**Two-armed assembly robot on a rolling pedestal**

**Who and why**
- Small assembly firms that join parts by hand at benches. They want one robot with two arms and a head, moved between jobs and used beside people.
- We build to order for single customers, about 60 a year.

**Work**
- Either tool face, pointing down, reaches the same meeting point on a 900 mm high bench, on the centre line, 400 mm in front of the pedestal's upright part. The base may reach under the bench.
- 5 kg on each tool face; 1 m/s at full reach; repeatability ±0.05 mm.
- The elbow can move aside while the tool stays still.
- The head sees the meeting point and turns to bins on both sides.

**Place**
- Base within 950 x 1,000 mm; passes a 1,100 x 2,000 mm opening; at most 250 kg.
- Rolled by hand, then stands firm on floors uneven by 5 mm.
- Both arms forward and loaded, it stands a steady 250 N push at shoulder height.
- Indoors, 5 to 40 °C, IP30.

**Connections**
- Tool face ISO 9409-1-50-4-M6, with 24 V and data at each tool. No loose cable along the arms.
- One 230 V plug, 1,200 W, no separate cabinet.

**Safety**
- ISO 10218-1 and ISO/TS 15066: stops on contact.
- The arms hold their load when power fails.

**Cost and shop**
- Build cost at most €35,000; tooling at most €60,000 for the whole product.
- We are machine builders. Two fitters assemble each robot.

The designer's answer:

## What the bench asks of the arms

I put the shoulder axes 1,307 mm above the floor and the shoulder centres 780 apart. With 175 mm from wrist centre to tool face, a tool on the 900 bench puts the wrist 232 below the shoulder. The meeting point is 390 to the side and 571 ahead: √(232² + 390² + 571²) = 729 mm. Two lengths of 350 fall short, so upper arm and forearm are 400 each.

Six axes would fix the elbow once the tool is placed. Seven free it. Roll and bend joints alternate, and their axes meet at shoulder, elbow and wrist.

The worst load is the level, straight arm. About 19 kg of arm lies beyond the shoulder, centred some 0.47 m out: 88 N m. The payload adds 5 × 9.81 × 0.975 = 48. J1 and J2 must hold about 135 N m, J3 and J4 about 57, J6 about 11.

## Joints without backlash, with a hole through them

A planetary gear with 3 arcminutes of play moves the tool by 0.00087 × 975 = 0.85 mm, far over 0.05. I buy hollow strain wave reducers with crossed roller bearings and build a frameless motor, brake and two encoders behind each. One encoder reads the motor, the other the output.

| Joint | Motor × ratio × 0.7 efficiency | Continuous / peak, N m | Brake at joint, N m |
|---|---|---|---|
| J1, J2 | 1.58 × 161 × 0.7 = 178 | 170 / 200 | 322 |
| J3 to J5 | 0.74 × 121 × 0.7 = 63 | 62 / 110 | 97 |
| J6 | 0.3 × 101 × 0.7 = 21 | 21 / 40 | 30 |
| J7 | 0.3 × 101 × 0.7 = 21 | 14 / 36 | 30 |

The circular spline is the output, so the motor turns once more than the ratio. Every spring-applied brake holds more than its load, yet, gear friction aside, slips below its gear's repeated peak (484, 113, 70 and 36 N m). With 0.7 on the way back too, J3 to J5 slip at 97 / 0.7 = 138 N m and J7 at 43, above that peak. Weaker brakes there, or the gear maker's shock limit, must settle it.

J5 needs far less than its drive gives. With J3's drive it shares the roll hub and covers of J3, which saves shapes at the price of mass.

Output screws carry torque by friction. At the shoulder, twelve M5 at about 10 kN give 12 × 10,000 × 0.15 × 0.047 = 846 N m. At the roll joints J1, J3 and J5 a face key takes it on from hub to link. When the shoulder's brake slips that is 322 / 0.0575 = 5,600 N on 14 × 3.6 mm, or 111 MPa. Gear friction makes it 159, close to the 165 MPa where A356-T6 may yield, so a second key is needed; the temper isn't in the model yet.

## One arm, used twice

Mirrored arms look natural but need more casting tools. I use the same arm on both sides, so six link shapes fill twelve places. Each shape is wanted 120 times a year.

The links are hollow A356 investment castings, with walls of 4.5 to 6 mm in links 1 to 5. In these a soluble core forms the room for drives and cables, which a cutter could not reach in one piece. Seats and bolt holes are machined. Flat aluminium covers on links 2 to 5 and a snapped-in cap on link 1 give access to the side arms.

## A chest that can be machined

A welded chest would have to be machined at both arm seats after welding. Instead, two milled 20 mm plates of 6061 carry the J1 modules, between a 10 mm steel floor and a 10 mm aluminium roof. Two 3 mm steel webs close the box. Each dowel pair in the floor has one round hole and one slot, so scatter in drilling cannot jam it.

## Standing firm, yet rolling

The two loaded arms pull forward with 270 N m. With payload the robot weighs 210 × 9.81 = 2,060 N, so they shift its centre forward by 131 mm, to about 141 from the middle. At the worst caster heading the levelling feet stand 340 ahead. The remaining 199 mm resists a push of 2,060 × 0.199 / 1.307 = 314 N.

An aluminium tube base, some 33 kg lighter, would tip at about 230 N. Two sand-cast iron legs put that mass low. They are one shape, 120 a year, bolted between a foot plate and a tie plate.

The post is 120 × 80 × 6 steel tube. Over its 1,013 mm, 270 N m tilts the top by 0.0006 rad, or 0.6 mm at the tool. A 100 × 60 × 5 tube would give 1.5 mm.

## Covers within the tooling money

There are 24 printed shapes in the covers, neck and head. €60,000 over 24 is €2,500 each, even before the casting tools, which does not buy moulds of this size. They are printed in PA12, PETG or tough resin and painted. The chest front is vacuum formed in ABS. Column and waist have rolled steel covers that draw off forward, and flat doors behind.

## Power and wires inside

Two 48 V, 1 kW supplies share the load; each arm has a 15 A fuse, 720 W. A 24 V supply feeds computer, head, brakes and tools. The supplies, arm fuses and computer sit on two trays behind the post, with a fan and vents in the column door.

Power and CAN run from drive board to drive board. A 5.5 mm bundle passes the 19 mm bores of J1 to J4. A 4.4 mm bundle passes J5 and the 12 mm bore of J6, and one of 3.8 mm passes J7. They are tied on both sides of each joint. Two M8 sockets at each tool give 24 V, input, output and RS-485.

A two-channel safety relay drops both the motor supply and the brake supply. Stop button, pendant and guard socket lie in both channels.

## A head that looks down

Two bought 24 V servos pan by ±90° and tilt by ±30°. The cameras look about 63° below level at rest. The meeting point lies about 58° below, so a small tilt centres it.

## Building and repair

Modules are built and closed on the bench, which suits two fitters. The legs go on the tie plate, and the column frame on the legs. Then come casters, plinth, trays, chest, each arm from the shoulder outward, head and the other covers. Bonded joints in the modules stay together when a reducer, brake, seal or bearing is changed. Door leads have slack and unplug.

## Check against the brief

- **Meeting point:** met by either arm, one at a time; 729 mm needed, 800 available.
- **5 kg:** held by every drive and brake. J3 and J4 at 57 N m exceed their gear's 52 N m life rating but stay under its 64 N m average limit, so full-reach work shortens gear life. A load centred 100 mm off the face brings them to about 62, their continuous limit. Both points stay open: the buyer's work cycle must show enough life, or these joints need a larger gear and motor.
- **1 m/s:** met; 98°/s at 0.975 m is 1.67 m/s.
- **±0.05 mm:** to be tested. Links 2 and 4 may let the loaded tool sag by an estimated 2.0 and 0.8 mm. That repeats, but needs calibration.
- **Free elbow:** met, by the seventh axis.
- **Sight:** the view reaches the point and turns to both sides, but straight sideways the robot's own shoulders hide part of it. View of the bins and image quality to be tested; the buyer has yet to say where the bins stand.
- **Base:** met; 826 × 889 mm with casters swung out.
- **Opening:** met; 936 mm wide with arms hanging, about 1,770 high at the worst head tilt.
- **Mass:** met, 200 kg.
- **Rolling and uneven floor:** four swivel casters; the feet go 9 mm beyond the point where they lift the wheels. Met.
- **250 N push:** met by calculation, about 310 N. A hard stop at full speed is to be tested.
- **5 to 40 °C:** to be tested, above all the current-sensing tracks of the drive boards. Their copper drifts 0.39 % × 35 = 14 %, which the drives must correct.
- **IP30:** vent slots are 2.4 mm wide against the 2.5 mm probe; all joints to be tested.
- **Tool face, 24 V and data, no loose cable:** met.
- **One plug, no cabinet:** met. The 1,200 W is an estimate, to be measured.
- **Contact stop, ISO 10218-1 and ISO/TS 15066:** not yet met, and to be tested. Motor current and the two encoders give the signal. Against a chest, with 10.6 kg of reduced mass, a loaded arm may do only 280 / √(25,000 × 10.6) = 0.54 m/s, so 1 m/s fails there. A safety-rated speed limit near people has to be added.
- **Power failure:** met; the brakes close.
- **Cost and tooling:** not costed. The shared arm, printed covers and single leg pattern serve them. Quotes have to come in before release.

Other weak spots: joint limits are in software only and need hard stops or safety-rated limits, the shoulder cap's catches are narrow and must be widened, little metal lies under some threads in link 6, which needs thicker walls there, and the laser-cut edges of doors and covers need deburring.

design.py (build123d, millimetres) builds the pieces and their assembly, and ends with product, the parts list, where each made piece names the folder of its shop programs. Part 1 of 5:

FILE: design.py
"""Dual-arm collaborative robot: two seven-axis arms and a pan-tilt head on a column with four casters."""

import math
from bisect import bisect
from functools import cache
from itertools import accumulate
from typing import NamedTuple

from build123d import *


# ---------------------------------------------------------------- axes
SHOULDER_X, SHOULDER_Y, SHOULDER_Z = 390, -15, 1307
LINK_LENGTH, TOOL_FACE = 400, 175
SIDES = (-1, 1)
ARM_NAMES = ("right", "left")
POSE = ((23, 87, -89.5, -94.5, -12, 0, 39), (-32.5, -88.5, 94, 36.5, 105, 0, -105))  # from the arm stretched out sideways
TRAVEL = (170, 120, 170, 120, 170, 120, 175)
SPEED = (98, 98, 100, 130, 140, 180, 180)
PAN_Y, TILT_Y, TILT_Z = -35, -103, 1521

# ---------------------------------------------------------------- fits and threads
SLIP, BOND, PILOT_PLAY, PRINT_GAP, LEAD_IN = 0.03, 0.04, 0.05, 0.3, 0.5  # the first three on the diameter
PITCH = {2.5: 0.45, 3: 0.5, 4: 0.7, 5: 0.8, 6: 1, 8: 1.25, 12: 1.75}
TAP_DRILL = {2.5: 2.05, 3: 2.5, 4: 3.3, 5: 4.2, 6: 5, 8: 6.8, 12: 10.2}
CLEARANCE = {2.5: 2.9, 3: 3.4, 4: 4.5, 5: 5.5, 6: 6.6, 8: 9, 12: 13.5}
CAP_HEAD = {2.5: (4.5, 2), 3: (5.5, 2.5), 4: (7, 3), 5: (8.5, 4), 6: (10, 5), 8: (13, 6), 12: (18, 10)}  # head, key
SUNK_HEAD, PLASTIC_PILOT, DOWEL_D = 2.24, 2.3, 3
DOWEL_CLEARANCE = 3.2  # in the output disc, which its pilot alone centres


# ---------------------------------------------------------------- joint modules
class Core(NamedTuple):
    """What joints of like cable bore share."""
    name: str
    tube_d: float
    tube_wall: float
    shaft_bore: float
    end_d: float
    flat: float
    groove: tuple  # for the DIN 471 circlip: diameter, width, land beyond
    journal_d: float
    collar_d: float
    bearing_d: float
    bearing_h: float
    seal: tuple  # bore, outside, width, as are the next four
    front_seal: tuple
    tube_bearing: tuple
    slow_ring: tuple
    fast_ring: tuple
    brake_d: float
    brake_h: float
    board_d: float
    board_pcd: float
    board_m: float
    brake_screw: float
    spacer_flats: float

    @property
    def cable_d(self):
        return self.tube_d - 2 * self.tube_wall

    @property
    def shoulder_d(self):
        """Shoulders of this bore touch only a bearing's outer ring."""
        return self.seal[1] - 2


class Drive(NamedTuple):
    """One size of joint module. z = 0 is the link's seat, +z is toward the output."""
    name: str
    core: Core
    gear_d: float
    ring_top: float
    face: float
    spline_d: float
    flex_d: float
    cam_h: float
    fix_pcd: float
    fix_m: float
    fix_screw: float
    out_pcd: float
    out_m: float
    fix_screws: int
    out_screws: int
    pilot_d: float
    stator_d: float
    stator_h: float
    magnet_d: float
    ratio: int
    rated: float
    peak: float
    amps: float
    motor: str
    brake: str

    @property
    def gear_face(self):
        return self.face - DISC_H

    @property
    def rim_d(self):
        return self.gear_d + 2 * RIM_T

    @property
    def relief_d(self):
        return self.fix_pcd - self.fix_m - 3

    @property
    def recess_d(self):
        return self.flex_d + 4

    @property
    def shield_z(self):
        return -self.stator_h - 4

    @property
    def brake_z(self):
        return self.shield_z - self.core.bearing_h - 3

    @property
    def encoder_z(self):
        return self.brake_z - self.core.brake_h

    @property
    def board_z(self):
        return self.encoder_z - SHIM[2] - SPACER_H

    @property
    def tube_span(self):
        return self.encoder_z + RING_SEAT + 0.1, self.face + TUBE_SEAT[1]


LARGE = Core("Large", tube_d=22, tube_wall=1.5, shaft_bore=23, end_d=28, flat=0.8, groove=(26.6, 1.6, 2.1), journal_d=30, collar_d=33.6, bearing_d=42, bearing_h=7,
             seal=(30, 37, 4), front_seal=(26, 34, 4), tube_bearing=(25, 32, 4), slow_ring=(20, 34, 1.4), fast_ring=(41, 56, 1.4),
             brake_d=72, brake_h=13, board_d=75, board_pcd=64, board_m=3, brake_screw=20, spacer_flats=5)
SMALL = Core("Small", tube_d=14, tube_wall=1, shaft_bore=15, end_d=19, flat=0.7, groove=(18, 1.3, 1.5), journal_d=20, collar_d=22, bearing_d=27, bearing_h=4,
             seal=(20, 26, 4), front_seal=(17, 23, 3), tube_bearing=(17, 23, 4), slow_ring=(15, 29, 1.4), fast_ring=(31.5, 37, 1.4),
             brake_d=50, brake_h=11, board_d=55, board_pcd=44, board_m=2.5, brake_screw=16, spacer_flats=4)
# rated: the torque without end that motor and gear both bear; peak: the drive's limit, within the gear's repeated peak.
SHOULDER = Drive("Shoulder", LARGE, gear_d=142, ring_top=30, face=49, spline_d=104, flex_d=80, cam_h=14, fix_pcd=132, fix_m=5, fix_screw=40, out_pcd=94, out_m=5,
                 fix_screws=12, out_screws=12, pilot_d=100, stator_d=94, stator_h=20, magnet_d=58, ratio=160, rated=170, peak=200, amps=9, motor="Shoulder", brake="Large brake")
ELBOW = Drive("Elbow", LARGE, gear_d=90, ring_top=24, face=36, spline_d=70, flex_d=50, cam_h=9, fix_pcd=84, fix_m=3, fix_screw=30, out_pcd=62, out_m=3,
              fix_screws=12, out_screws=16, pilot_d=76, stator_d=69, stator_h=20, magnet_d=44, ratio=120, rated=62, peak=110, amps=5, motor="Elbow", brake="Medium brake")
WRIST = Drive("Wrist", SMALL, gear_d=80, ring_top=22, face=33, spline_d=60, flex_d=42, cam_h=9, fix_pcd=74, fix_m=3, fix_screw=30, out_pcd=54, out_m=3,
              fix_screws=12, out_screws=12, pilot_d=56, stator_d=49, stator_h=16, magnet_d=29, ratio=100, rated=21, peak=40, amps=2, motor="Wrist", brake="Small brake")
FLANGE = Drive("Flange", SMALL, gear_d=70, ring_top=19, face=30, spline_d=50, flex_d=35, cam_h=8, fix_pcd=64, fix_m=3, fix_screw=25, out_pcd=44, out_m=3,
               fix_screws=8, out_screws=8, pilot_d=56, stator_d=49, stator_h=16, magnet_d=29, ratio=100, rated=14, peak=36, amps=2, motor="Wrist", brake="Small brake")
DRIVES = (SHOULDER, SHOULDER, ELBOW, ELBOW, ELBOW, WRIST, FLANGE)
BOARDS = ("Large", "Large", "Large", "Large", "Forearm", "Small", "Tool")  # the fifth fuses the wrist; the last serves the tool flange
CLOCKING = (60, 135, 135, 135, 135, 300, 120)  # turns each board's plug toward its cable
FLANGE_H, RIM_T, RIM_H, DISC_H, RECESS_H, SPACER_H, BOARD_T, NOTCH_W = 4, 1.5, 3, 3, 3, 15, 1.6, 10
CASE_CORD, DISC_CORD, SQUEEZE = 1.5, 1, 0.8  # the two O-rings of the grease room, and what is left of a cord's height
TUBE_SEAT, MOUTH_R = (-2, 2), 2  # in the output disc, from its face
DISC_PLAY = 0.06  # on the diameter of the output disc, whose recess in a link is milled
SPRING_H = 1
BRAKE_PILOT, BRAKE_ROOM = 1.2, (-1.8, -4.7)
HUB_FRONT, SHAFT_TAIL, TUBE_BEARING_Z, RING_SEAT, SET_SCREW_Z, SET_SCREW = -0.4, -4.2, -8.6, -12.3, (-2.3, -10.6), (2.5, 4)  # behind the brake
RING_RIM_T, RING_RIM_H = 0.6, 0.8  # the turned rim that centres an encoder ring on its hub
SHIM = (3.1, 6, 1)  # a pack under each spacer, picked between 0.3 and 1.7 from the measured height of the rings, which sets the sensors' air gap to 0.35
SENSOR_H = 1.9  # each sensor stands on a carrier that brings it to this height, so that all other parts of a drive board clear the rings by 1 or more
LEAD_ANGLE = 30  # where the motor's and the brake's leads pass
BOARD_ANGLES, BRAKE_ANGLES, SHIELD_ANGLES, SET_ANGLE = (90, 210, 330), (60, 180, 300), (0, 120, 240), 135
PLUGS = {  # radius and angle on a drive board
    LARGE: {"in": (30, -125), "out": (30, -175), "motor": (30, -62), "brake": (32, 0)},
    SMALL: {"in": (21.5, -150), "out": (21.5, 68), "motor": (21.5, -64), "brake": (22, 2)}}
GUIDE_W, GUIDE_H, FINGER_D, FINGER_H, FINGER_LEAN = 3, 2.5, 3.5, 8, 0.7  # the finger leans so far over the bore
HUB_WALL, HUB_RECESS, OUT_SCREW, OUT_THREAD, OUT_DOWEL, BOARD_SCREW, SPACER_STUD = 8, 2, 20, 11, 14, 6, 6


class Roll(NamedTuple):
    """The hub of a roll joint and the link's skirt that slips over it."""
    drive: Drive
    face_z: float  # the module's output face, from the next bend axis
    room_d: float
    hub_d: float
    wrap: float
    skirt_d: float
    screws: int
    screw_m: float
    screw: float


SHOULDER_ROLL = Roll(SHOULDER, face_z=-156, room_d=116, hub_d=140, wrap=12, skirt_d=152, screws=12, screw_m=5, screw=16)
ARM_ROLL = Roll(ELBOW, face_z=-124, room_d=95, hub_d=110, wrap=34, skirt_d=118, screws=8, screw_m=4, screw=10)
SKIRT_SCREW_Z, SKIRT_PLAY = 7, 0.1  # the play on the diameter, as H8/f7
KEY_W, KEY_H, KEY_L, KEY_INSET, KEY_ANGLE = 12, 8, 14, 12.5, 270  # DIN 6885 B, on the hub's face; it carries the torque and is free along the radius, so the pilot alone centres
KEY_SEAT_R, KEYWAY_R, KEY_PAD_W, KEY_TOP_GAP = 2, 5, 28, 0.3  # the cutters' radii in hub and link; the link's pad, and its room over the key


# ---------------------------------------------------------------- links: z along the arm, y along the bend axis
class Cheek(NamedTuple):
    """The side arm of a link: its loft, its slanted outer face, and the egg-shaped cable room behind the cover."""
    side: int
    rows: tuple  # z, half width, inner y, outer y, fullness (outer, inner), widest y
    inner: float
    outer: float
    slant: float
    floor: float
    egg: tuple  # radius at the axis, radius at the far end, z of the far end


CHEEKS = {
    1: Cheek(1, ((-142, 78, -50, 82, (2.1, 2.1), 8), (-114, 77, -26, 99, (2.9, 2.6), 22), (-86, 75, -10, 110, (4.6, 4), 36),
                 (-45, 75, -8, 120, (7, 5), 42), (-5, 75, -8, 120, (7, 5), 42), (75, 75, -8, 120, (7, 5), 42)), -60, 89, 12, 18, (65, 65, 0)),
    2: Cheek(-1, ((-69, 69, 42, 108, (4, 4), 68), (5, 69, 42, 108, (4, 4), 68), (80, 61, 42, 101, (4, 4), 64), (135, 52, 42, 95, (4, 5), 60),
                  (170, 52, 42, 91, (3.6, 5), 58), (217, 52, 42, 84, (3, 5), 56)), 50, 96, 5.5, 56, (57, 34, 48)),
    3: Cheek(1, ((-134, 54, 4, 62, (2.1, 5), 20), (-104, 60, 4, 84, (2.4, 5), 25), (-55, 62, 4, 102, (2.9, 5), 33),
                 (-4, 63, 4, 110, (3.2, 4), 38), (63, 63, 4, 110, (3.2, 4), 38)), 10, 81.5, 1.5, 15, (49, 24, -68)),
    4: Cheek(-1, ((-60, 60, 36, 99, (3.6, 4), 61), (5, 60, 36, 99, (3.6, 4), 61), (80, 55, 36, 96, (3.6, 4), 59), (135, 52, 36, 92, (3.6, 5), 56),
                  (170, 52, 36, 89, (3.6, 5), 55), (217, 52, 36, 84, (3, 5), 54)), 44, 86, 2.5, 49, (48, 30, 48)),
    5: Cheek(1, ((-128, 46, 16, 60, (2.1, 3), 32), (-104, 51, 28, 86, (2.7, 3.5), 47), (-82, 50, 46, 97, (3.3, 5), 62), (-62, 50, 56, 103, (3.6, 7), 69),
                 (-35, 50, 56, 107, (3.6, 7), 72), (-4, 50, 56, 110, (3.6, 7), 73), (50, 50, 56, 112, (3.6, 7), 73)), 0, 96, -7, 62, (39, 22, -80)),
}
COVER_T, COVER_GAP, COVER_LEDGE, COVER_BOSS, COVER_SCREW_IN, COVER_SCREW_ANGLE = 3, 0.5, 3, 4.5, 6, 30
CAST_WALLS, COVER_BOSS_H = {1: 6, 2: 6, 3: 5, 4: 5, 5: 4.5}, 15
SHOULDER_FLANGE = ((86, -150), (91, -137), (87, -124), (73, -110))  # radius, z
ARM_FLANGE = ((66, -145), (64.5, -139), (69, -126), (74, -116), (62, -101))
BARRELS = {1: (76, 73, -48, -48), 3: (54, 47, -42, -46)}  # radius, bore radius, y of its end, y of the module's output face
FLANGE_BLEND, BARREL_BLEND, BARREL_FLARE = 6, 25, ((0, 3), (6, 17))  # where a side arm meets its flange, and the elbow's barrel flares into it: more radius, y
POD_FLAT, CAP_RING_Y = (-63.5, 80), 57  # the flat carries a tie mount in link 1: z, and how far along y
CAP_D, CAP_RIM, CAP_CROWN, CAP_GROOVE_Y, CAP_GROOVE_W, CAP_GROOVE, CAP_BARB, CAP_SKIRT = 142, 2.5, 3, 60, 4, 1.2, 0.7, 1.6
CUP = ((66, 136), (75.5, 172), (78, 202), (75, 228), (66, 253))  # radius, z
CUP_TOP, CUP_SLANT, CUP_WALL, CUP_SCREW_Z, CUP_SCREW_ANGLE = 149, 11, 2.5, (212, 226), 45
CUP_LID_T, CUP_LAP = 2.4, 6
RING_R, RING_Z = 51, 202
GUSSET_T, GUSSET_FOOT, GUSSET_TIP, SADDLE_BLEND = 8, 152, 22, 5  # thickness, z at the side arm, y at the ring, inside radius
SADDLE_Y, SILL = -CHEEKS[4].inner, (4, 3)  # the face that the cup meets on both links; reach and height of the sill behind its lid
CUP_SEAT = LINK_LENGTH + ARM_ROLL.face_z - ELBOW.face
CUP_WINDOW = (36, 22, 160)  # width, height, z
WRIST_R, WRIST_HEEL, WRIST_BOSS, WRIST_BOSS_Y, WRIST_SEAT = 55, 61, 48, 54.5, 114
WRIST_SEAT_T, WRIST_BORE, WRIST_ROOM_Z, WRIST_GEAR_Y = 13, 37, 47, WRIST_BOSS_Y + 1 + HUB_RECESS
WRIST_NOSE = ((WRIST_R, 82), (53.5, 105), (49, 126))
BAND_Y, BAND_CORNER, BAND_WALL, BAND_TAB_R, BAND_SCREW_Z, BAND_ANGLES = 26, 38, 2.5, 45, 95, (0, 180, 270)
GREASE_PLUG, GREASE_Y, GREASE_ANGLE = (4, 6), 38, 15
TOOL_R, TOOL_NOSE_R, TOOL_BACK, TOOL_STEP, TOOL_PLATE_Z, TOOL_PLATE_T, TOOL_PLATE_PCD = 48, 43, 127, 150, 165, 4, 76
TOOL_ROOM_R, SOCKET_Z, SOCKET_ANGLES, BUTTON_ANGLE = 33, 158, (-9, 9), -90
SOCKET_PITCH, SOCKET_SHANK, BUTTON_TAIL = 1, 12, 16  # M8 x 1, IEC 61076-2-104
ISO_PCD, ISO_REGISTER, ISO_RECESS, ISO_DEPTH = 50, 63, 31.5, 6  # ISO 9409-1-50-4-M6
TRIM_D, TRIM_T = 172, 4

# ---------------------------------------------------------------- base
BASE_X, BASE_Y, BEAM_W, BEAM_TOP, BEAM_CORNER, NOSE_Z = 390, 420, 115, 152, 22, 101
SKIRT_Z, SKIRT_Y = 36, (276, 326)
CROSS_W, CROSS_Z, CROSS_TOP, CROSS_ROOT = 142, 101, 182, 70
LEG_WALL, LEG_EDGE, LEG_DRAFT, LEG_PARTING, LEG_PAD, ROOT_W = 8, 5, 1.2, 145, 2, 32
BEAM_X = BASE_X - BEAM_W / 2
LEG_BOLTS = [(CROSS_ROOT + ROOT_W / 2, y) for y in (-46, 0, 46)]
LEG_BLEND = 3
CASTER_Y, CASTER_H, CASTER_PLATE, CASTER_PLATE_T, CASTER_HOLES, CASTER_TRAIL, WHEEL_D, WHEEL_W = 364, 126, 88, 6, 70, 42, 75, 32
LEVEL_X, LEVEL_D, LEVEL_PITCH, LEVEL_STROKE = -24, 14, 2, 16  # the levelling foot's spindle
CASTERS = ((-1, -1, 222), (1, -1, -20), (-1, 1, 165), (1, 1, -30))  # side, end, heading
TIE_SIZE, FOOT_SIZE = (216, 150, 20), (216, 210, 15)
TIE_Z, FOOT_Z = CROSS_Z - LEG_PAD - TIE_SIZE[2], CROSS_TOP + LEG_PAD


# ---------------------------------------------------------------- column
class Plan(NamedTuple):
    """A trapezium with round corners, wider at the back."""
    front: float
    back: float
    front_half: float
    back_half: float
    front_r: float
    back_r: float


COLUMN, WAIST, PLINTH_FOOT = Plan(-186, 145, 122, 158, 65, 25), Plan(-150, 115, 104, 133, 40, 15), Plan(-168, 127, 106, 138, 50, 14)
PLINTH_Z, PLINTH_KNEE, COLUMN_Z, TAPER_Z, WAIST_Z, WAIST_TOP = 56, 92, 174, 798, 875, 1197
PLINTH_HOLES = (100, 110)
SHEET_T, SHELL_T, LIP_H, CLINCH_HOLE, CROSS_GAP = 1.5, 3, 8, 5.4, 1.5
DOOR_HALF = {COLUMN: 112, WAIST: 90}  # the opening at the back is wider than all within, so a cover draws off forward
DOOR_LAP, DOOR_HOLE = 18, 5.5
STAY_Z, STAY_T, STAY_HALF, STAY_BAR = {COLUMN: (222, 772), WAIST: (902, 1176)}, 10, 14, 20
INLET_TOP, DOOR_GAP = 295, 1  # the mains inlet has a fixed panel under the column door
COVER_NUT_Z = {COLUMN: (*STAY_Z[COLUMN], INLET_TOP + 20), WAIST: STAY_Z[WAIST]}
POST_W, POST_D, POST_WALL, POST_Y = 120, 80, 6, -50
POST_Z, POST_TOP, POST_BACK = FOOT_Z + FOOT_SIZE[2], 1212, POST_Y + POST_D / 2
TOP_SIZE, TOP_Y = (176, 150, 15), -23
TOP_BOLTS = [(x, y) for x in (-76, 76) for y in (-68, -15, 38)]
TRAY_T, TRAYS = 5, {COLUMN: (220, 520, 497), WAIST: (170, 250, 1039)}  # width, height, middle
UNITS = {  # width, height, depth, then x and z of each on its tray
    "Arm supply": (41, 295, 127, ((-90, 440), (90, 440))),
    "Logic supply": (40, 125, 113, ((-32, 490),)),
    "Breaker": (36, 82, 70, ((-32, 330),)),
    "Terminal block": (50, 52, 50, ((28, 330),)),
    "Safety relay": (45, 100, 115, ((30, 490),)),
    "Contactor": (45, 77, 86, ((-40, 680), (40, 680))),
    "Computer": (150, 100, 50, ((0, 1092),)),
}
LUG, LUG_T, LOCK_WASHER_T = 12, 3.5, 0.8
TAB_W, TAB_T, TAB_REACH, TAB_H = 6.3, 0.8, 8, 10  # IEC 61210 flat tab for a door's earth lead
ON_LUGS = ("Arm supply", "Computer")  # the other units clip on rails
RAIL_W, RAIL_FOOT, RAIL_H, RAIL_T, RAIL_L, RAIL_HOLES = 35, 27, 7.5, 1, 130, 116  # EN 60715 TH35-7.5
RESISTOR, RESISTOR_Z = (60, 215, 30), 1035  # on the front of the post
POWER_BOARD, POWER_HOLES, POWER_Z = (150, 84), (140, 74), 975
FAN_Z, FAN_W, FAN_HOLES, FAN_T, INLET_Z, INLET_CUT, INLET_HOLES = 690, 92, 82.5, 25, 262, (34, 52), 46
STOP_AT, RESET_AT, NETWORK_AT, PANEL_HOLE = (0, 1040), (55, 1040), (55, 940), 22.3  # x and z on the waist door; the hole to IEC 60947-5-1
SAFETY_AT, SAFETY_HOLE = {"pendant": (-60, 940), "guard": (-25, 940)}, 16.2
VENT, VENT_PITCH = (24, 2.4), (27, 4.5)
PENDANT, PENDANT_Z, PENDANT_SCREEN, PENDANT_STOP_AT, PENDANT_KEY_AT, PENDANT_GLAND = (210, 150, 48), 410, (-22, 0, 152, 92), (80, -45), (80, 15), 25  # parked on the column door
HOOK_W, HOOK_T, HOOK_R, HOOK_FOOT, HOOK_REACH, HOOK_LIP, HOOK_HOLES = 40, 3, 3, 28, 57, 40, (20, 18)  # the holes: apart, and below the shelf
HANK_Z, HANK_R, HANK_TURNS, PENDANT_CABLE_D, PENDANT_PLUG_L = 775, 90, 6, 7, 50  # the pendant's cable reaches round to the front, outside the arms' sweep
HOOKS_AT = ((-60, PENDANT_Z), (60, PENDANT_Z), (0, HANK_Z))

# ---------------------------------------------------------------- chest
CHEST_X, CHEST_Z, CHEST_SEAM, CHEST_EDGE = 208, 1221, -100, 9
CHEST_SECTION = ((-130, CHEST_Z), (-151, 1312), (-139, 1400), (-10, 1417), (116, 1418), (126, 1315), (116, CHEST_Z))  # corners and crowns in turn
PANEL_DRAFT, PANEL_T, PANEL_SCREW = 4, 2.4, (165, -116)
PANEL_SCATTER = 0.07  # what the formed wall may stand proud under a screw's head
ARM_SEAT_X = SHOULDER_X + SHOULDER_ROLL.face_z - SHOULDER.face
FRAME_D, FLOOR_Z, FLOOR_T, ROOF_Z, ROOF_T, ARM_PLATE_T = 140, POST_TOP + TOP_SIZE[2], 10, 1377, 10, 20
FRAME_BOLTS, FRAME_DOWELS, TOP_DOWELS, FRAME_DOWEL = (-45, 0, 45), (-30, 30), ((-76, -42), (76, 12)), (6, 20)
FLOOR_DOWEL_HOLE, DOWEL_SLOT_RUN, DOWEL_SLOT_START = FRAME_DOWEL[0] + 0.02, 1, 5.5  # a slot is so much longer than wide, and is milled from a drilled hole
WEB_T, WEB_WINDOW, WEB_SIDE_SCREWS, WEB_FLOOR_SCREWS = 3, (270, 90), (30, 46), (20, 50, 100, 130)  # each way from the middle
SHELL_SCREW_R, RING_LUG_R, RING_LUG = 82, 86, (11, 28, 12)
CHEST_RING = ((93, 0), (92, 14), (88, 27))  # radius, distance from the chest
ARMPIT = (((100, CHEST_Z - 0.5), (207.5, CHEST_Z - 0.5), (203, 1190), (100, 1168)), -100, 60)  # outline from the front, y from, y to
ARMPIT_SCREWS, ARMPIT_POST_Z = ((160, -45), (160, 25)), 1185
COLLAR = ((Plan(-138, 124, 112, 156, 22, 22), 1396), (Plan(-114, 112, 76, 120, 18, 18), 1454))
COLLAR_TOP, COLLAR_SCREWS = 1441, [(x, y) for x in (-62, 62) for y in (-60, 25)]

# ---------------------------------------------------------------- neck and head
NECK_W, NECK_D, NECK_Z, NECK_WALL, STEM_D, KNUCKLE_R, KNUCKLE_X, EAR_X = 82, 162, 1443, 3, 54, 42, 69, (70, 82)
STEM_FLOOR, STEM_RING = 10, (22, 46, 3)
NECK_LID, NECK_LID_SCREWS = (-56, 3), [(-30, 35), (30, 35)]  # front edge and thickness
SERVO_D, SERVO_L, SERVO_FLANGE, SERVO_FLANGE_T, SERVO_PCD, SERVO_FACE, SERVO_OUT_PCD, SERVO_BORE = 52, 40, 72, 4, 62, 16, 34, 16
FACE_X, FACE_END, FACE_LIP = 98, 1690, (-198, 1552)
HEAD = {  # x: chin, nose, brow, crown front, crown back, back, nape, throat, each as (y, z)
    0: ((-150, 1528), (-212, 1560), (-170, 1658), (-68, 1754), (-26, 1754), (14, 1685), (22, 1608), (-95, 1528)),
    98: ((-150, 1528), (-206, 1557), (-163, 1653), (-66, 1745), (-26, 1745), (10, 1680), (16, 1604), (-95, 1528)),
    130: ((-156, 1540), (-197, 1559), (-162, 1628), (-84, 1695), (-58, 1695), (-40, 1650), (-40, 1588), (-106, 1540)),
    152: ((-160, 1549), (-184, 1563), (-158, 1602), (-118, 1636), (-96, 1636), (-92, 1610), (-98, 1580), (-132, 1549)),
}
HEAD_LEAN, HEAD_EDGE, EYE_X, EYE_UP, LENS_D, CAMERA_HOLES = 45, 9, 33, 34.5, 35, 44
CHEEK_SCREWS, FACE_SCREWS = ((-160, 1585), (-58, 1700), (-22, 1618)), ((-60, 1708), (60, 1708))
TIE_BAR, TIE_BAR_D, TIE_FINGER = (-121, 1596), 6, 14  # across the head, with a finger for each camera's cable

# ================================================================ features
UP = (Align.CENTER, Align.CENTER, Align.MIN)
DOWN = (Align.CENTER, Align.CENTER, Align.MAX)
CUT, KEEP = Mode.SUBTRACT, Mode.INTERSECT
FLIP = Rot(180, 0, 0)


class Holes(NamedTuple):
    """Like holes. Each place lies on the face, with z out of the metal. kind: clear, sunk, tap, tap through, ream, ream blind or plain."""
    kind: str
    size: float
    depth: float
    places: list
    fine_pitch: float = 0


def facing(point, way):
    return Plane(origin=point, z_dir=way).location


def on_y(y, way=1):
    """A frame on the bend axis that looks along +y or -y."""
    return Plane(origin=(0, y, 0), x_dir=(1, 0, 0), z_dir=(0, way, 0)).location


def spaced(count, first=0.5):
    return [360 * (k + first) / count for k in range(count)]


def circle_of(pcd, angles, z=0, frame=Location()):
    return [frame * Rot(0, 0, a) * Pos(pcd / 2, 0, z) for a in angles]


def radial(radius, angles, z):
    return [Rot(0, 0, a) * Pos(radius, 0, z) * Rot(0, 90, 0) for a in angles]


def grid(width, depth, z=0):
    return [Pos(x * width / 2, y * depth / 2, z) for x in SIDES for y in SIDES]


def lifted(places, height):
    return [p * Pos(0, 0, height) for p in places]


def within(frames, places):
    return [f * p for f in frames for p in places]


def broken(profile):
    """A profile of (r, z) or (r, z, chamfer) with its chamfers drawn."""
    points = []
    for before, here, after in zip(profile[-1:] + profile[:-1], profile, profile[1:] + profile[:1]):
        for other in (before, after) if len(here) > 2 else ():
            share = here[2] / math.dist(here[:2], other[:2])
            points.append((here[0] + (other[0] - here[0]) * share, here[1] + (other[1] - here[1]) * share))
        if len(here) == 2:
            points.append(here)
    return points


def outline(points, plane=Plane.XY):
    with BuildSketch(plane) as sketch:
        with BuildLine():
            Polyline(*points, close=True)
        make_face()
    return sketch.sketch


def turn(profile, mode=Mode.ADD):
    revolve(outline(broken(profile), Plane.XZ), Axis.Z, mode=mode)


def ring_profile(bore, outside, z0, z1, edge=0.3):
    return [(bore / 2, z0, edge), (outside / 2, z0, edge), (outside / 2, z1, edge), (bore / 2, z1, edge)]


def rod(diameter, z0, z1, frames=(Location(),), mode=Mode.ADD):
    with Locations(*lifted(frames, min(z0, z1))):
        Cylinder(diameter / 2, abs(z1 - z0), align=UP, mode=mode)


def block(x, y, z, frames=(Location(),), mode=Mode.ADD):
    with Locations(*within(frames, [Pos(sum(x) / 2, sum(y) / 2, sum(z) / 2)])):
        Box(abs(x[1] - x[0]), abs(y[1] - y[0]), abs(z[1] - z[0]), mode=mode)


def both(half):
    return -half, half


@cache
def hole_shape(kind, size, depth):
    radius = (CLEARANCE[size] if kind in ("clear", "sunk") else size) / 2
    wall, tip = [(radius, 1), (radius, -depth)], -depth
    if kind == "sunk":
        rim = SUNK_HEAD * size / 2
        wall[:1] = [(rim + 1, 1), (radius, radius - rim)]
    if kind == "tap":
        core, floor = TAP_DRILL[size] / 2, -depth - 3 * PITCH[size]
        wall, tip = wall + [(core, -depth), (core, floor)], floor - 0.6 * core
    if kind == "ream blind":
        wall, tip = [(radius, 1), (radius, -depth - 1)], -depth - 1 - 0.6 * radius
    with BuildPart() as part:
        turn([(0, 1), *wall, (0, tip)])
    return part.part


def drill(*sets):
    for holes in sets:
        shape = hole_shape(*holes[:3])
        with Locations(*holes.places):
            add(shape, mode=CUT)


def egg(near, far, length, inset=0):
    """Two circles and their tangents; the second lies at y = length."""
    with BuildSketch() as sketch:
        Circle(near - inset)
        if length:
            sine = (near - far) / length
            cosine = math.sqrt(1 - sine * sine)
            corners = [(way * (r - inset) * cosine, y + (r - inset) * sine) for way, r, y in ((1, near, 0), (1, far, length), (-1, far, length), (-1, near, 0))]
            Polygon(*corners[::1 if length > 0 else -1], align=None)
            with Locations((0, length)):
                Circle(far - inset)
    return sketch.sketch


def plan(shape, z=0, inset=0):
    lean = math.atan2(shape.back_half - shape.front_half, shape.back - shape.front)
    front_half = shape.front_half - inset * (1 / math.cos(lean) - math.tan(lean))
    back_half = shape.back_half - inset * (1 / math.cos(lean) + math.tan(lean))
    with BuildSketch(Plane.XY.offset(z)) as sketch:
        Polygon((-front_half, shape.front + inset), (front_half, shape.front + inset), (back_half, shape.back - inset), (-back_half, shape.back - inset), align=None)
        fillet(sketch.vertices().group_by(Axis.Y)[0], shape.front_r - inset)
        fillet(sketch.vertices().group_by(Axis.Y)[-1], shape.back_r - inset)
    return sketch.sketch


def section(x, half, low, high, upper, lower, mid):
    """Two half superellipses across x that meet at the height mid."""
    edges = []
    for rise, power in ((high - mid, upper), (low - mid, lower)):
        turns = [k * math.pi / 400 for k in range(401)]
        fine = [Vector(x, half * math.copysign(abs(math.cos(t)) ** (2 / power), math.cos(t)), mid + rise * round(math.sin(t), 12) ** (2 / power)) for t in turns]
        run = [0, *accumulate((b - a).length for a, b in zip(fine, fine[1:]))]
        spots = [(bisect(run, s := run[-1] * k / 12) - 1, s) for k in range(1, 12)]
        points = [fine[0], *(fine[i] + (fine[i + 1] - fine[i]) * ((s - run[i]) / (run[i + 1] - run[i])) for i, s in spots), fine[-1]]
        ways = [Vector(0, 0, math.copysign(run[-1] / 12, way * rise)) for way in (1, -1)]
        edges.append(Edge.make_spline(points, ways, parameters=list(range(13)), scale=False))
    return Wire(edges)


def barrel_end(row, way):
    """Rows that close an end as a barrel about the bend axis."""
    x, half, low, high, upper, lower, mid = row
    shares = [(f, 1 - (1 - f) ** 4 * 0.5) for f in (0.12, 0.2, 0.3, 0.4, 0.5, 0.6, 0.7, 0.8, 0.87, 0.93, 0.97, 0.99, 1)]
    return [(x + way * half * (1 - math.sqrt(1 - f * f)), half * f, mid + (low - mid) * g, mid + (high - mid) * g, upper, lower, mid) for f, g in shares]


def even(rows, count=22):
    """Rows at even steps, on curves that pass through the given ones without overshoot."""
    steps = [math.hypot(b[0] - a[0], max(abs(v - u) for u, v in zip(a[1:4], b[1:4]))) for a, b in zip(rows, rows[1:])]
    rates = [[(v - u) / h for u, v in zip(a, b)] for a, b, h in zip(rows, rows[1:], steps)]
    slopes = [rates[0], *([2 * p * q / (p + q) if p * q > 0 else 0 for p, q in zip(a, b)] for a, b in zip(rates, rates[1:])), rates[-1]]
    out = []
    for i in range(count):
        s, k = i * sum(steps) / (count - 1), 0
        while k < len(steps) - 1 and s > steps[k]:
            s, k = s - steps[k], k + 1
        t, h = s / steps[k], steps[k]
        out.append([(1 + 2 * t) * (1 - t) ** 2 * a + t * (1 - t) ** 2 * h * p + t * t * (3 - 2 * t) * b + t * t * (t - 1) * h * q
                    for a, b, p, q in zip(rows[k], rows[k + 1], slopes[k], slopes[k + 1])])
    return out


# ================================================================ standard parts
def key_socket(across, top, depth):
    with BuildSketch(Plane.XY.offset(top)) as sketch:
        RegularPolygon(across / 2, 6, major_radius=False)
    extrude(sketch.sketch, -depth, mode=CUT)


@cache
def make_cap_screw(size, length):
    head, key = CAP_HEAD[size]
    with BuildPart() as part:
        turn([(0, -length), (size / 2, -length, 0.12 * size), (size / 2, 0), (head / 2, 0), (head / 2, size, 0.1 * size), (0, size)])
        key_socket(key, size, 0.55 * size)
    return part.part


@cache
def make_sunk_screw(size, length):
    rim = SUNK_HEAD * size / 2
    with BuildPart() as part:
        turn([(0, -length), (size / 2, -length, 0.1 * size), (size / 2, size / 2 - rim), (rim, 0), (0, 0)])
        key_socket(size / 2 + 0.5, 0, 0.44 * size)
    return part.part


@cache
def make_button_screw(size, length):
    with BuildPart() as part:
        turn([(0, -length), (size / 2, -length, 0.12 * size), (size / 2, 0), (0.95 * size, 0), (0.87 * size, 0.22 * size), (0.4 * size, 0.55 * size), (0, 0.55 * size)])
        key_socket(size / 2 + 0.5, 0.55 * size, 0.4 * size)
    return part.part


@cache
def make_tapping_screw(length=9.5):
    with BuildPart() as part:
        turn([(0, -length), (0.3, -length), (1.45, 2.3 - length), (1.45, 0), (2.75, 0), (2.75, 1.4), (1.8, 2.4), (0, 2.4)])
        block(both(1.4), both(0.35), (1.1, 3), [Location(), Rot(0, 0, 90)], CUT)
    return part.part


@cache
def make_ring(bore, outside, height, edge=0.3):
    with BuildPart() as part:
        turn(ring_profile(bore, outside, 0, height, edge))
    return part.part


def make_shim(bore, outside, thickness):
    with BuildPart() as part:
        rod(outside, 0, thickness)
        rod(bore, 0, thickness, mode=CUT)
    return part.part


def raceway(bore, outside, height, play):
    radius = bore / 2 + 0.16 * (outside - bore) + play
    return [(radius, 0), (radius, 0.3 * height), (radius - 0.14 * height, 0.5 * height), (radius, 0.7 * height), (radius, height)]


def make_inner_ring(bore, outside, height):
    with BuildPart() as part:
        turn([(bore / 2, 0, 0.3), *raceway(bore, outside, height, 0), (bore / 2, height, 0.3)])
    return part.part


def make_outer_ring(bore, outside, height):
    with BuildPart() as part:
        turn([(outside / 2, 0, 0.3), (outside / 2, height, 0.3), *raceway(bore, outside, height, 0.05)[::-1]])
    return part.part


def make_insert():
    with BuildPart() as part:
        turn(ring_profile(3, 4, -4, 0, 0.05))
    return part.part


def make_clinch_nut():
    with BuildPart() as part:
        turn([(2, -0.9), (CLINCH_HOLE / 2, -0.9), (CLINCH_HOLE / 2, 0), (3.95, 0), (3.95, 2), (2, 2)])
    return part.part


def make_dowel(diameter, length):
    with BuildPart() as part:
        turn([(0, 0), (diameter / 2, 0, diameter / 10), (diameter / 2, length, diameter / 10), (0, length)])
    return part.part


def make_tie_mount():
    with BuildPart() as part:
        block(both(5), both(5), (0, 1.2))
        block(both(3), both(4), (0, 4.5))
        block(both(4), both(2), (1.2, 3), mode=CUT)
    return part.part


# ================================================================ joint modules
def fix_places(drive, z=0, frame=Location()):
    return circle_of(drive.fix_pcd, spaced(drive.fix_screws), z, frame)


def out_places(drive, z=0, frame=Location()):
    return circle_of(drive.out_pcd, spaced(drive.out_screws), z, frame)


def dowel_places(drive, z=0, frame=Location()):
    return circle_of(drive.out_pcd, [0], z, frame)


def shield_places(drive, diameter):
    return radial(diameter / 2, SHIELD_ANGLES, (drive.shield_z + drive.brake_z) / 2 + 0.5)


def board_places(core, z=0):
    return circle_of(core.board_pcd, BOARD_ANGLES, z)


def brake_places(core, z=0):
    return circle_of(core.board_pcd, BRAKE_ANGLES, z)


def case_places(drive, z=0):
    """Two screws from behind make one unit of reducer and motor."""
    return within(circle_of(drive.fix_pcd, (0, 180), z), [FLIP])


def lead_radius(core):
    """The middle of the notch through which the leads reach the board. It keeps them off the motor encoder."""
    return core.fast_ring[1] / 2 + 1 + NOTCH_W / 2


def lead_notch(core, z0, z1, angle=LEAD_ANGLE):
    frames = circle_of(2 * lead_radius(core), [angle])
    rod(NOTCH_W, z0, z1, frames, CUT)
    block((0, 20), both(NOTCH_W / 2), (z0, z1), frames, CUT)


def seal_z(core):
    return core.bearing_h + 1


def nose_d(core):
    return core.bearing_d + 5


def housing_profile(drive):
    core, pilot, rim, nose = drive.core, (drive.pilot_d - PILOT_PLAY) / 2, drive.rim_d / 2, nose_d(drive.core) / 2
    stator, shield, bearing, top = (drive.stator_d + BOND) / 2, drive.stator_d / 2 + 0.5, (core.bearing_d + SLIP) / 2, seal_z(core) + core.seal[2] + 1
    return [(shield, drive.brake_z, LEAD_IN), (pilot, drive.brake_z, LEAD_IN), (pilot, 0), (rim, 0, 0.3), (rim, FLANGE_H + RIM_H, 0.2), (nose, FLANGE_H + RIM_H),
            (nose, top, LEAD_IN), (core.seal[1] / 2, top, LEAD_IN), (core.seal[1] / 2, seal_z(core)), (core.shoulder_d / 2, seal_z(core)), (core.shoulder_d / 2, core.bearing_h),
            (bearing, core.bearing_h), (bearing, 0, LEAD_IN), (stator - 1, 0), (stator - 1, -2), (stator, -2), (stator, drive.shield_z), (shield, drive.shield_z)]


def gear_seat_profile(drive):
    """The rim centres the reducer on its outer ring. Inside the bolt circle the face is relieved, clear of the diaphragm; an O-ring lies against the relief's wall."""
    nose, floor, top = nose_d(drive.core) / 2, FLANGE_H - SQUEEZE * CASE_CORD, FLANGE_H + RIM_H
    return [(nose, floor), (drive.relief_d / 2, floor), (drive.relief_d / 2, FLANGE_H), (drive.gear_d / 2, FLANGE_H), (drive.gear_d / 2, top - LEAD_IN),
            (drive.gear_d / 2 + LEAD_IN, top), (nose, top)]


def housing_holes(drive):
    return [Holes("clear", drive.fix_m, FLANGE_H, fix_places(drive, FLANGE_H)), Holes("sunk", 3, 4, shield_places(drive, drive.pilot_d - 0.6)),
            Holes("sunk", 3, FLANGE_H, case_places(drive, 0.1))]


def make_motor_housing(drive):
    with BuildPart() as part:
        turn(housing_profile(drive))
        turn(gear_seat_profile(drive), CUT)
        drill(*housing_holes(drive))
    return part.part


def brake_pilot_d(core):
    return core.shoulder_d + 4


def shield_profile(drive):
    core, rim, pilot = drive.core, (drive.stator_d + 1 - PILOT_PLAY) / 2, (brake_pilot_d(drive.core) - PILOT_PLAY) / 2
    floor, seat, end = drive.shield_z - core.bearing_h - SPRING_H, core.bearing_d / 2 + 0.01, drive.brake_z - BRAKE_PILOT
    return [(core.shoulder_d / 2, end, 0.3), (pilot, end, 0.3), (pilot, drive.brake_z), (rim, drive.brake_z, 0.3), (rim, drive.shield_z, 0.3), (seat, drive.shield_z, LEAD_IN),
            (seat, floor), (core.shoulder_d / 2, floor)]


def shield_holes(drive):
    return [Holes("tap through", drive.core.board_m, drive.shield_z - drive.brake_z, brake_places(drive.core, drive.shield_z)),
            Holes("tap", 3, 6, shield_places(drive, drive.stator_d + 1))]


def make_bearing_shield(drive):
    with BuildPart() as part:
        turn(shield_profile(drive))
        lead_notch(drive.core, drive.brake_z, drive.shield_z)
        drill(*shield_holes(drive))
    return part.part


def front_seal_z(drive):
    return drive.gear_face - drive.core.front_seal[2]


def cam_span(drive):
    """Where the wave generator sits on the shaft, between a shoulder and the circlip."""
    top = front_seal_z(drive) - 0.5 - sum(drive.core.groove[1:])
    return top - drive.cam_h, top


def shaft_flats(drive):
    """The flats that drive the brake disc and the wave generator."""
    return (drive.encoder_z + SHAFT_TAIL, drive.brake_z + 1), (cam_span(drive)[0], front_seal_z(drive) - 0.5)


def shaft_profile(drive):
    core, ((tail, step), (cam, land)) = drive.core, shaft_flats(drive)
    bore, end, journal, collar, lip = core.shaft_bore / 2, (core.end_d - SLIP) / 2, core.journal_d / 2 + 0.004, (core.collar_d - BOND) / 2, core.front_seal[0] / 2
    return [(bore, tail, 0.3), (end, tail, 0.3), (end, step), (journal, step, 0.2), (journal, drive.shield_z), (collar, drive.shield_z, 0.3), (collar, -4), (collar + 1.5, -4, 0.2),
            (collar + 1.5, -1, 0.2), (collar, -1), (collar, 0, 0.2), (journal, 0), (journal, cam, 0.3), (end, cam), (end, land, 0.3), (lip, land), (lip, drive.gear_face, 0.4),
            (bore, drive.gear_face, 0.2)]


def make_rotor_shaft(drive):
    core, clip = drive.core, cam_span(drive)[1]
    with BuildPart() as part:
        turn(shaft_profile(drive))
        turn([(r, z) for r, z, _ in ring_profile(core.groove[0], core.journal_d, clip, clip + core.groove[1])], CUT)
        for span in shaft_flats(drive):
            block((core.end_d / 2 - core.flat, 20), both(20), span, mode=CUT)
    return part.part


def make_circlip(core):
    bore, width, _ = core.groove
    lugs = circle_of(bore + 5, (170, 190))
    with BuildPart() as part:
        rod(bore + 5, 0, width - 0.1, [Pos(0.4, 0)])
        rod(4, 0, width - 0.1, lugs)
        rod(bore, 0, width, mode=CUT)
        rod(1.8, 0, width, lugs, CUT)
        block((-bore, 0), both(0.6), (0, width), mode=CUT)
    return part.part


def flat_in_bore(core, z0, z1):
    half = math.sqrt(core.flat * (core.end_d - core.flat))
    block((core.end_d / 2 - core.flat + SLIP, core.end_d / 2 + 0.5), both(half), (z0, z1))


def disc_gland_z(drive):
    return drive.gear_face - RECESS_H + SQUEEZE * DISC_CORD


def disc_profile(drive):
    """It ends in the two points of the mouth's radius."""
    core, rim, pilot, low = drive.core, (drive.spline_d - DISC_PLAY) / 2, (drive.recess_d - SLIP) / 2, front_seal_z(drive)
    bore, tube, seal, (start, stop) = core.cable_d / 2, core.tube_d / 2 + 0.05, core.front_seal[1] / 2, (drive.face + z for z in TUBE_SEAT)
    top = stop + MOUTH_R + 0.5
    return [(tube + 2.5, top, LEAD_IN), (tube + 2.5, drive.face), (rim, drive.face, LEAD_IN), (rim, drive.gear_face, 0.2), (pilot, drive.gear_face), (pilot, disc_gland_z(drive), 0.2),
            (seal + 2, disc_gland_z(drive)), (seal + 2, low, 0.3), (seal, low, LEAD_IN), (seal, drive.gear_face), (seal - 2, drive.gear_face), (seal - 2, start), (tube, start, 0.3),
            (tube, stop), (bore, stop), (bore, top - MOUTH_R), (bore + MOUTH_R, top)]


def disc_holes(drive):
    return [Holes("clear", drive.out_m, DISC_H, out_places(drive, drive.face)), Holes("plain", DOWEL_CLEARANCE, DISC_H, dowel_places(drive, drive.face))]


def make_output_disc(drive):
    """Lies between reducer and link, under the output screws. It closes the grease room with an O-ring and a lip seal, and carries the cable tube behind a rounded mouth."""
    points = broken(disc_profile(drive))
    with BuildPart() as part:
        with BuildSketch(Plane.XZ):
            with BuildLine():
                Polyline(points[-1], *points[:-1])
                RadiusArc(*points[-2:], MOUTH_R)
            make_face()
        revolve(axis=Axis.Z)
        drill(*disc_holes(drive))
    return part.part


def make_cable_tube(drive):
    """Keeps the cable off the rotor and brings the output angle to the rear, where a ball bearing carries it."""
    with BuildPart() as part:
        rod(drive.core.tube_d, *drive.tube_span)
        rod(drive.core.cable_d, *drive.tube_span, mode=CUT)
    return part.part


def make_o_ring(outside, cord):
    with BuildPart() as part:
        Torus((outside - cord) / 2, cord / 2)
    return part.part


def race(drive, play):
    """The V of the crossed roller bearing, from the motor side outward."""
    radius, middle = drive.spline_d / 2 + 1 + play, (FLANGE_H + 3 + drive.ring_top) / 2
    return [(radius, middle - 3), (radius + 3, middle), (radius, middle + 3), (radius, drive.ring_top)]


def case_threads(drive):
    return Holes("tap", 3, 6, case_places(drive, FLANGE_H))


def make_gear_case(drive):
    """Hat flexspline with the outer ring of the crossed roller bearing, whose outside is the h7 register."""
    flex, top, register = drive.flex_d / 2, drive.gear_face - RECESS_H - 1, (drive.gear_d - SLIP) / 2
    with BuildPart() as part:
        turn([(flex, FLANGE_H, 0.4), (register, FLANGE_H, 0.3), (register, drive.ring_top, 0.2), *race(drive, 0.05)[::-1],
              (drive.spline_d / 2 + 1.05, FLANGE_H + 2.5), (flex + 0.6, FLANGE_H + 2.5), (flex + 0.6, top), (flex, top)])
        drill(Holes("clear", drive.fix_m, drive.ring_top, fix_places(drive, drive.ring_top)), case_threads(drive)._replace(kind="plain"))
    return part.part


def output_threads(drive):
    return Holes("tap", drive.out_m, OUT_THREAD, out_places(drive, drive.gear_face))

def make_gear_output(drive):
    """Circular spline with the inner ring of the crossed roller bearing."""
    teeth, rim, recess, face = drive.flex_d / 2 + 0.7, (drive.spline_d - SLIP) / 2, drive.recess_d / 2, drive.gear_face
    with BuildPart() as part:
        turn([(teeth, FLANGE_H + 3), (drive.spline_d / 2 + 1, FLANGE_H + 3), *race(drive, 0), (rim, drive.ring_top), (rim, face, LEAD_IN),
              (recess, face, 0.3), (recess, face - RECESS_H), (teeth, face - RECESS_H)])
        drill(output_threads(drive)._replace(kind="plain"), Holes("plain", DOWEL_D, 5, dowel_places(drive, face)))
    return part.part


def make_wave_generator(drive):
    with BuildPart() as part:
        turn(ring_profile(drive.core.end_d, drive.flex_d - 0.2, *cam_span(drive), 0.2))
        flat_in_bore(drive.core, *cam_span(drive))
    return part.part


def make_stator(drive):
    """A laminated ring with twelve wound teeth, potted."""
    with BuildPart() as part:
        turn(ring_profile(drive.magnet_d + 1, drive.stator_d, -2 - drive.stator_h, -2))
        block((0, 3), both(0.8), (-2 - drive.stator_h, -2), circle_of(drive.magnet_d, spaced(12)), CUT)
    return part.part


def make_magnet_rotor(drive):
    with BuildPart() as part:
        turn(ring_profile(drive.core.collar_d, drive.magnet_d, -drive.stator_h, -4))
    return part.part


def brake_threads(core):
    return Holes("tap", core.board_m, SPACER_STUD + 1.5, within(board_places(core, -core.brake_h), [FLIP]))


def make_brake_body(core):
    """End plate, sprung armature and coil, round the room of the friction disc. It has its own three screws, and three threads for the board's spacers."""
    pilot, bore, room, (front, back) = brake_pilot_d(core) / 2, core.end_d / 2 + 2.5, core.fast_ring[1] / 2, BRAKE_ROOM
    with BuildPart() as part:
        turn([(pilot, 0), (core.brake_d / 2, 0, 0.3), (core.brake_d / 2, -core.brake_h, 0.3), (bore, -core.brake_h), (bore, back), (room, back), (room, front), (pilot, front)])
        lead_notch(core, -core.brake_h, 0)
        drill(Holes("clear", core.board_m, core.brake_h, brake_places(core)), brake_threads(core)._replace(kind="plain"))
    return part.part


def make_brake_disc(core):
    bore, rim, front, back = core.end_d / 2, core.fast_ring[1] / 2 - 1, BRAKE_ROOM[0] - 0.2, BRAKE_ROOM[1] + 0.2
    with BuildPart() as part:
        turn([(bore, back, 0.2), (rim, back, 0.3), (rim, front, 0.3), (bore + 1.8, front), (bore + 1.8, 1), (bore, 1, 0.2)])
        flat_in_bore(core, back, 1)
    return part.part


def hub_rim(ring):
    return ring[1] / 2 + RING_RIM_T


def ring_seat(ring):
    """The rim round an encoder ring, from its outside to the ring's seat."""
    inside = (ring[1] + SLIP) / 2
    return [(hub_rim(ring), RING_SEAT - RING_RIM_H, 0.1), (inside, RING_SEAT - RING_RIM_H, 0.1), (inside, RING_SEAT)]


def motor_hub_profile(core):
    bore, seat, rim, room = core.end_d / 2, (core.tube_bearing[1] + 0.02) / 2, hub_rim(core.fast_ring), core.fast_ring[0] / 2
    nose, floor = core.brake_h + BRAKE_ROOM[1] + 0.2, TUBE_BEARING_Z + core.tube_bearing[2]
    return [(bore, nose, 0.3), (bore + 1.5, nose, 0.3), (bore + 1.5, HUB_FRONT), (bore + 5, HUB_FRONT, 0.2), (bore + 5, TUBE_BEARING_Z + 2.5), (rim, TUBE_BEARING_Z + 2.5, 0.3),
            *ring_seat(core.fast_ring), (room, RING_SEAT, 0.2), (room, TUBE_BEARING_Z + 0.3), (seat, TUBE_BEARING_Z + 0.3, 0.3), (seat, floor), (bore + 0.8, floor), (bore + 0.8, SHAFT_TAIL), (bore, SHAFT_TAIL)]


def motor_hub_holes(core):
    """Its own set screw, and a hole for the key of the output hub's."""
    return [Holes("tap through", SET_SCREW[0], 5.2, radial(core.end_d / 2 + 5, [SET_ANGLE], SET_SCREW_Z[0])),
            Holes("plain", 2, hub_rim(core.fast_ring) - core.fast_ring[0] / 2 + 0.2, radial(hub_rim(core.fast_ring), [SET_ANGLE], SET_SCREW_Z[1]))]


def make_motor_hub(core):
    """Carries the motor's encoder ring and the rear bearing of the cable tube."""
    with BuildPart() as part:
        turn(motor_hub_profile(core))
        drill(*motor_hub_holes(core))
    return part.part


def output_hub_profile(core):
    bore, journal, rim, nose = core.tube_d / 2 + 0.03, core.tube_bearing[0] / 2 + 0.004, hub_rim(core.slow_ring), TUBE_BEARING_Z + core.tube_bearing[2] - 0.2
    return [(bore, nose, 0.3), (journal, nose, 0.3), (journal, TUBE_BEARING_Z), (journal + 0.9, TUBE_BEARING_Z), (journal + 0.9, TUBE_BEARING_Z - 0.3), (rim, TUBE_BEARING_Z - 0.3, 0.1),
            *ring_seat(core.slow_ring), (bore, RING_SEAT, 0.1)]


def output_hub_holes(core):
    return [Holes("tap through", SET_SCREW[0], hub_rim(core.slow_ring) - core.tube_d / 2 + 0.2, radial(hub_rim(core.slow_ring), [SET_ANGLE], SET_SCREW_Z[1]))]


def make_output_hub(core):
    with BuildPart() as part:
        turn(output_hub_profile(core))
        drill(*output_hub_holes(core))
    return part.part


def set_screw_places(drive):
    core = drive.core
    return [radial(d / 2 + SET_SCREW[1], [SET_ANGLE], drive.encoder_z + z)[0] for d, z in zip((core.end_d - SLIP, core.tube_d), SET_SCREW_Z)]


def make_set_screw(size, length):
    with BuildPart() as part:
        turn([(0, -length), (size / 2, -length, 0.4), (size / 2, 0, 0.2), (0, 0)])
        key_socket({2.5: 1.3, 4: 2}[size], 0, 0.6 * size)
    return part.part


def make_encoder_ring(bore, outside, height):
    """Magnetic rubber on a steel back, with poles of 1 to 1.5 mm. Their field dies out within two pole widths, so neither ring reaches the other's sensor."""
    with BuildPart() as part:
        turn(ring_profile(bore, outside, RING_SEAT - height, RING_SEAT, 0.2))
    return part.part


def make_spacer(core):
    """Hexagonal, with a stud at one end and a thread in the other."""
    with BuildPart() as part:
        with BuildSketch():
            RegularPolygon(core.spacer_flats / 2, 6, major_radius=False, rotation=30)
        extrude(amount=SPACER_H)
        rod(core.board_m, SPACER_H, SPACER_H + SPACER_STUD)
        rod(core.board_m, 0, BOARD_SCREW, mode=CUT)
    return part.part


def make_drive_board(core):
    """It lies turned over in the module, with its encoder sensors toward the rings."""
    with BuildPart() as part:
        rod(core.board_d, 0, BOARD_T)
        rod(core.cable_d + 1, 0, BOARD_T, mode=CUT)
        lead_notch(core, 0, BOARD_T, -LEAD_ANGLE)
        drill(Holes("plain", core.board_m + 0.2, BOARD_T, circle_of(core.board_pcd, [-a for a in BOARD_ANGLES], BOARD_T)))
    return part.part


def board_frame(drive):
    return Pos(0, 0, drive.board_z) * FLIP


def make_cable_guide(core):
    """A rounded rim over the edge of the board's hole. The cable is tied to its finger, and so runs into the turning tube clear of the wall."""
    finger = [Pos(core.cable_d / 2 + FINGER_D / 2 - FINGER_LEAN, 0)]
    with BuildPart() as part:
        rod(core.cable_d + 2 * GUIDE_W, 0, GUIDE_H)
        rod(core.cable_d, 0, GUIDE_H, mode=CUT)
        fillet(part.edges().group_by(Axis.Z)[-1].sort_by(SortBy.RADIUS)[0], 1.5)
        rod(FINGER_D, 0, FINGER_H, finger)
        fillet(part.edges().sort_by(Axis.Z)[-1], 1)
    return part.part


def hub_holes(drive, frame=Location()):
    """Screws and dowel of a wall that lies on a module's output face, drilled from that face."""
    return [Holes("clear", drive.out_m, HUB_WALL, within(out_places(drive, 0, frame), [FLIP])),
            Holes("ream", DOWEL_D + 0.02, HUB_WALL, within(dowel_places(drive, 0, frame), [FLIP]))]


def skirt_places(roll, diameter, z=0):
    return radial(diameter / 2, spaced(roll.screws), z - roll.wrap + SKIRT_SCREW_Z)


def key_place(roll, z=0):
    """The middle of the key, with x along the radius."""
    return Rot(0, 0, KEY_ANGLE) * Pos(roll.hub_d / 2 - KEY_INSET, 0, z + HUB_WALL)


def keyway(place, width, corner):
    """Its flanks are straight for the key's length."""
    with BuildSketch(Plane(place)) as sketch:
        RectangleRounded(KEY_L + 2 * corner, width, corner)
    extrude(sketch.sketch, KEY_H / 2, both=True, mode=CUT)


def make_hub_key():
    with BuildPart() as part:
        Box(KEY_L, KEY_W, KEY_H)
        chamfer(part.edges().filter_by(Axis.X), 0.4)
    return part.part


def roll_hub_profile(roll):
    rim, room, pilot = (roll.hub_d - SKIRT_PLAY) / 2, roll.room_d / 2, roll.drive.spline_d / 2
    return [(room, -roll.wrap, LEAD_IN), (rim, -roll.wrap, LEAD_IN), (rim, HUB_WALL, LEAD_IN), (22, HUB_WALL, 1.5), (22, 0), (pilot, 0),
            (pilot, -HUB_RECESS, LEAD_IN), (room, -HUB_RECESS)]


def roll_hub_holes(roll):
    return [*hub_holes(roll.drive), Holes("tap through", roll.screw_m, (roll.hub_d - roll.room_d) / 2 + 0.5, skirt_places(roll, roll.hub_d))]


def make_roll_hub(roll):
    with BuildPart() as part:
        turn(roll_hub_profile(roll))
        keyway(key_place(roll), KEY_W - SLIP, KEY_SEAT_R)
        drill(*roll_hub_holes(roll))
    return part.part


# ================================================================ links
ROLLS = {1: SHOULDER_ROLL, 3: ARM_ROLL, 5: ARM_ROLL}
SEATS = {  # joint: the link that carries its module, and the module's frame in that link
    1: (0, Pos(0, 0, SHOULDER_ROLL.face_z - SHOULDER.face)),
    2: (1, on_y(BARRELS[1][3] + SHOULDER.face, -1)),
    3: (2, Pos(0, 0, CUP_SEAT)),
    4: (3, on_y(BARRELS[3][3] + ELBOW.face, -1)),
    5: (4, Pos(0, 0, CUP_SEAT)),
    6: (6, on_y(WRIST_GEAR_Y - WRIST.face)),
    7: (6, Pos(0, 0, WRIST_SEAT)),
}
HUBS = {2: (SHOULDER, on_y(BARRELS[1][3], -1)), 4: (ELBOW, on_y(BARRELS[3][3], -1)), 5: (WRIST, on_y(WRIST_GEAR_Y))}
SOCKET_ROOMS = {  # the cored room over each roll hub: radius, z
    SHOULDER_ROLL: ((61, -139), (82, -139), (82, -127), (70, -116)), ARM_ROLL: ((46, -110), (46, -105.5))}
FAR = 220  # past the outside of any link


def cheek_face(number, depth=0):
    """The slanted outer face of a side arm, or a plane so deep under it."""
    cheek = CHEEKS[number]
    slant = math.radians(cheek.slant)
    return Plane(origin=(0, cheek.side * cheek.outer, 0), x_dir=(-cheek.side, 0, 0), z_dir=(0, cheek.side * math.cos(slant), math.sin(slant))).offset(-depth)


def cheek_plane(number, y):
    side = CHEEKS[number].side
    return Plane(origin=(0, side * y, 0), x_dir=(-side, 0, 0), z_dir=(0, side, 0))


def thinned(rows, wall):
    """The rows of the room inside a wall."""
    out = []
    for k, row in enumerate(rows):
        before, after = rows[max(k - 1, 0)], rows[min(k + 1, len(rows) - 1)]
        half, low, high = (wall * math.hypot(1, (after[i] - before[i]) / (after[0] - before[0])) for i in (1, 2, 3))
        out.append((row[0] + wall * ((k == 0) - (k == len(rows) - 1)), row[1] - half, row[2] + low, row[3] - high, *row[4:]))
    return out


@cache
def cheek_body(number, wall=0):
    """A side arm, or with a wall, the room in it."""
    cheek = CHEEKS[number]
    rows = thinned([(*row[:4], *row[4], row[5]) for row in cheek.rows], wall)
    rows = rows[:-1] + barrel_end(rows[-1], -1)[::-1] if cheek.side > 0 else barrel_end(rows[0], 1) + rows[1:]
    frame = Plane(origin=(0, 0, 0), x_dir=(0, 0, 1), z_dir=(0, cheek.side, 0))
    with BuildPart() as part:
        add(Solid.make_loft([frame * section(*row) for row in even(rows)]))
        split(bisect_by=cheek_face(number, wall and 2 * COVER_T), keep=Keep.BOTTOM)
        if cheek.inner > 0:
            split(bisect_by=cheek_plane(number, cheek.floor if wall else cheek.inner), keep=Keep.TOP)
    return part.part


def cover_spots(number):
    near, far, length = CHEEKS[number].egg
    spot, waist = Vector(near - COVER_SCREW_IN, 0).rotate(Axis.Z, -math.copysign(COVER_SCREW_ANGLE, length)), far - COVER_SCREW_IN + 1
    return [(way * x, z) for way in SIDES for x, z in [(spot.X, spot.Y), (waist, length + 6)] + [(spot.X, -spot.Y)] * (number == 2)]


def cover_places(number, depth=0):
    stretch = 1 / math.cos(math.radians(CHEEKS[number].slant))
    return [cheek_face(number, depth).location * Pos(x, z * stretch) for x, z in cover_spots(number)]


def boss_place(number, x, z):
    """A cover screw's boss reaches outward to the wall."""
    return Pos(x, z) * Rot(0, 0, math.degrees(math.atan2(z * (z * CHEEKS[number].egg[2] < 0), x))) * Pos(COVER_BOSS, 0)
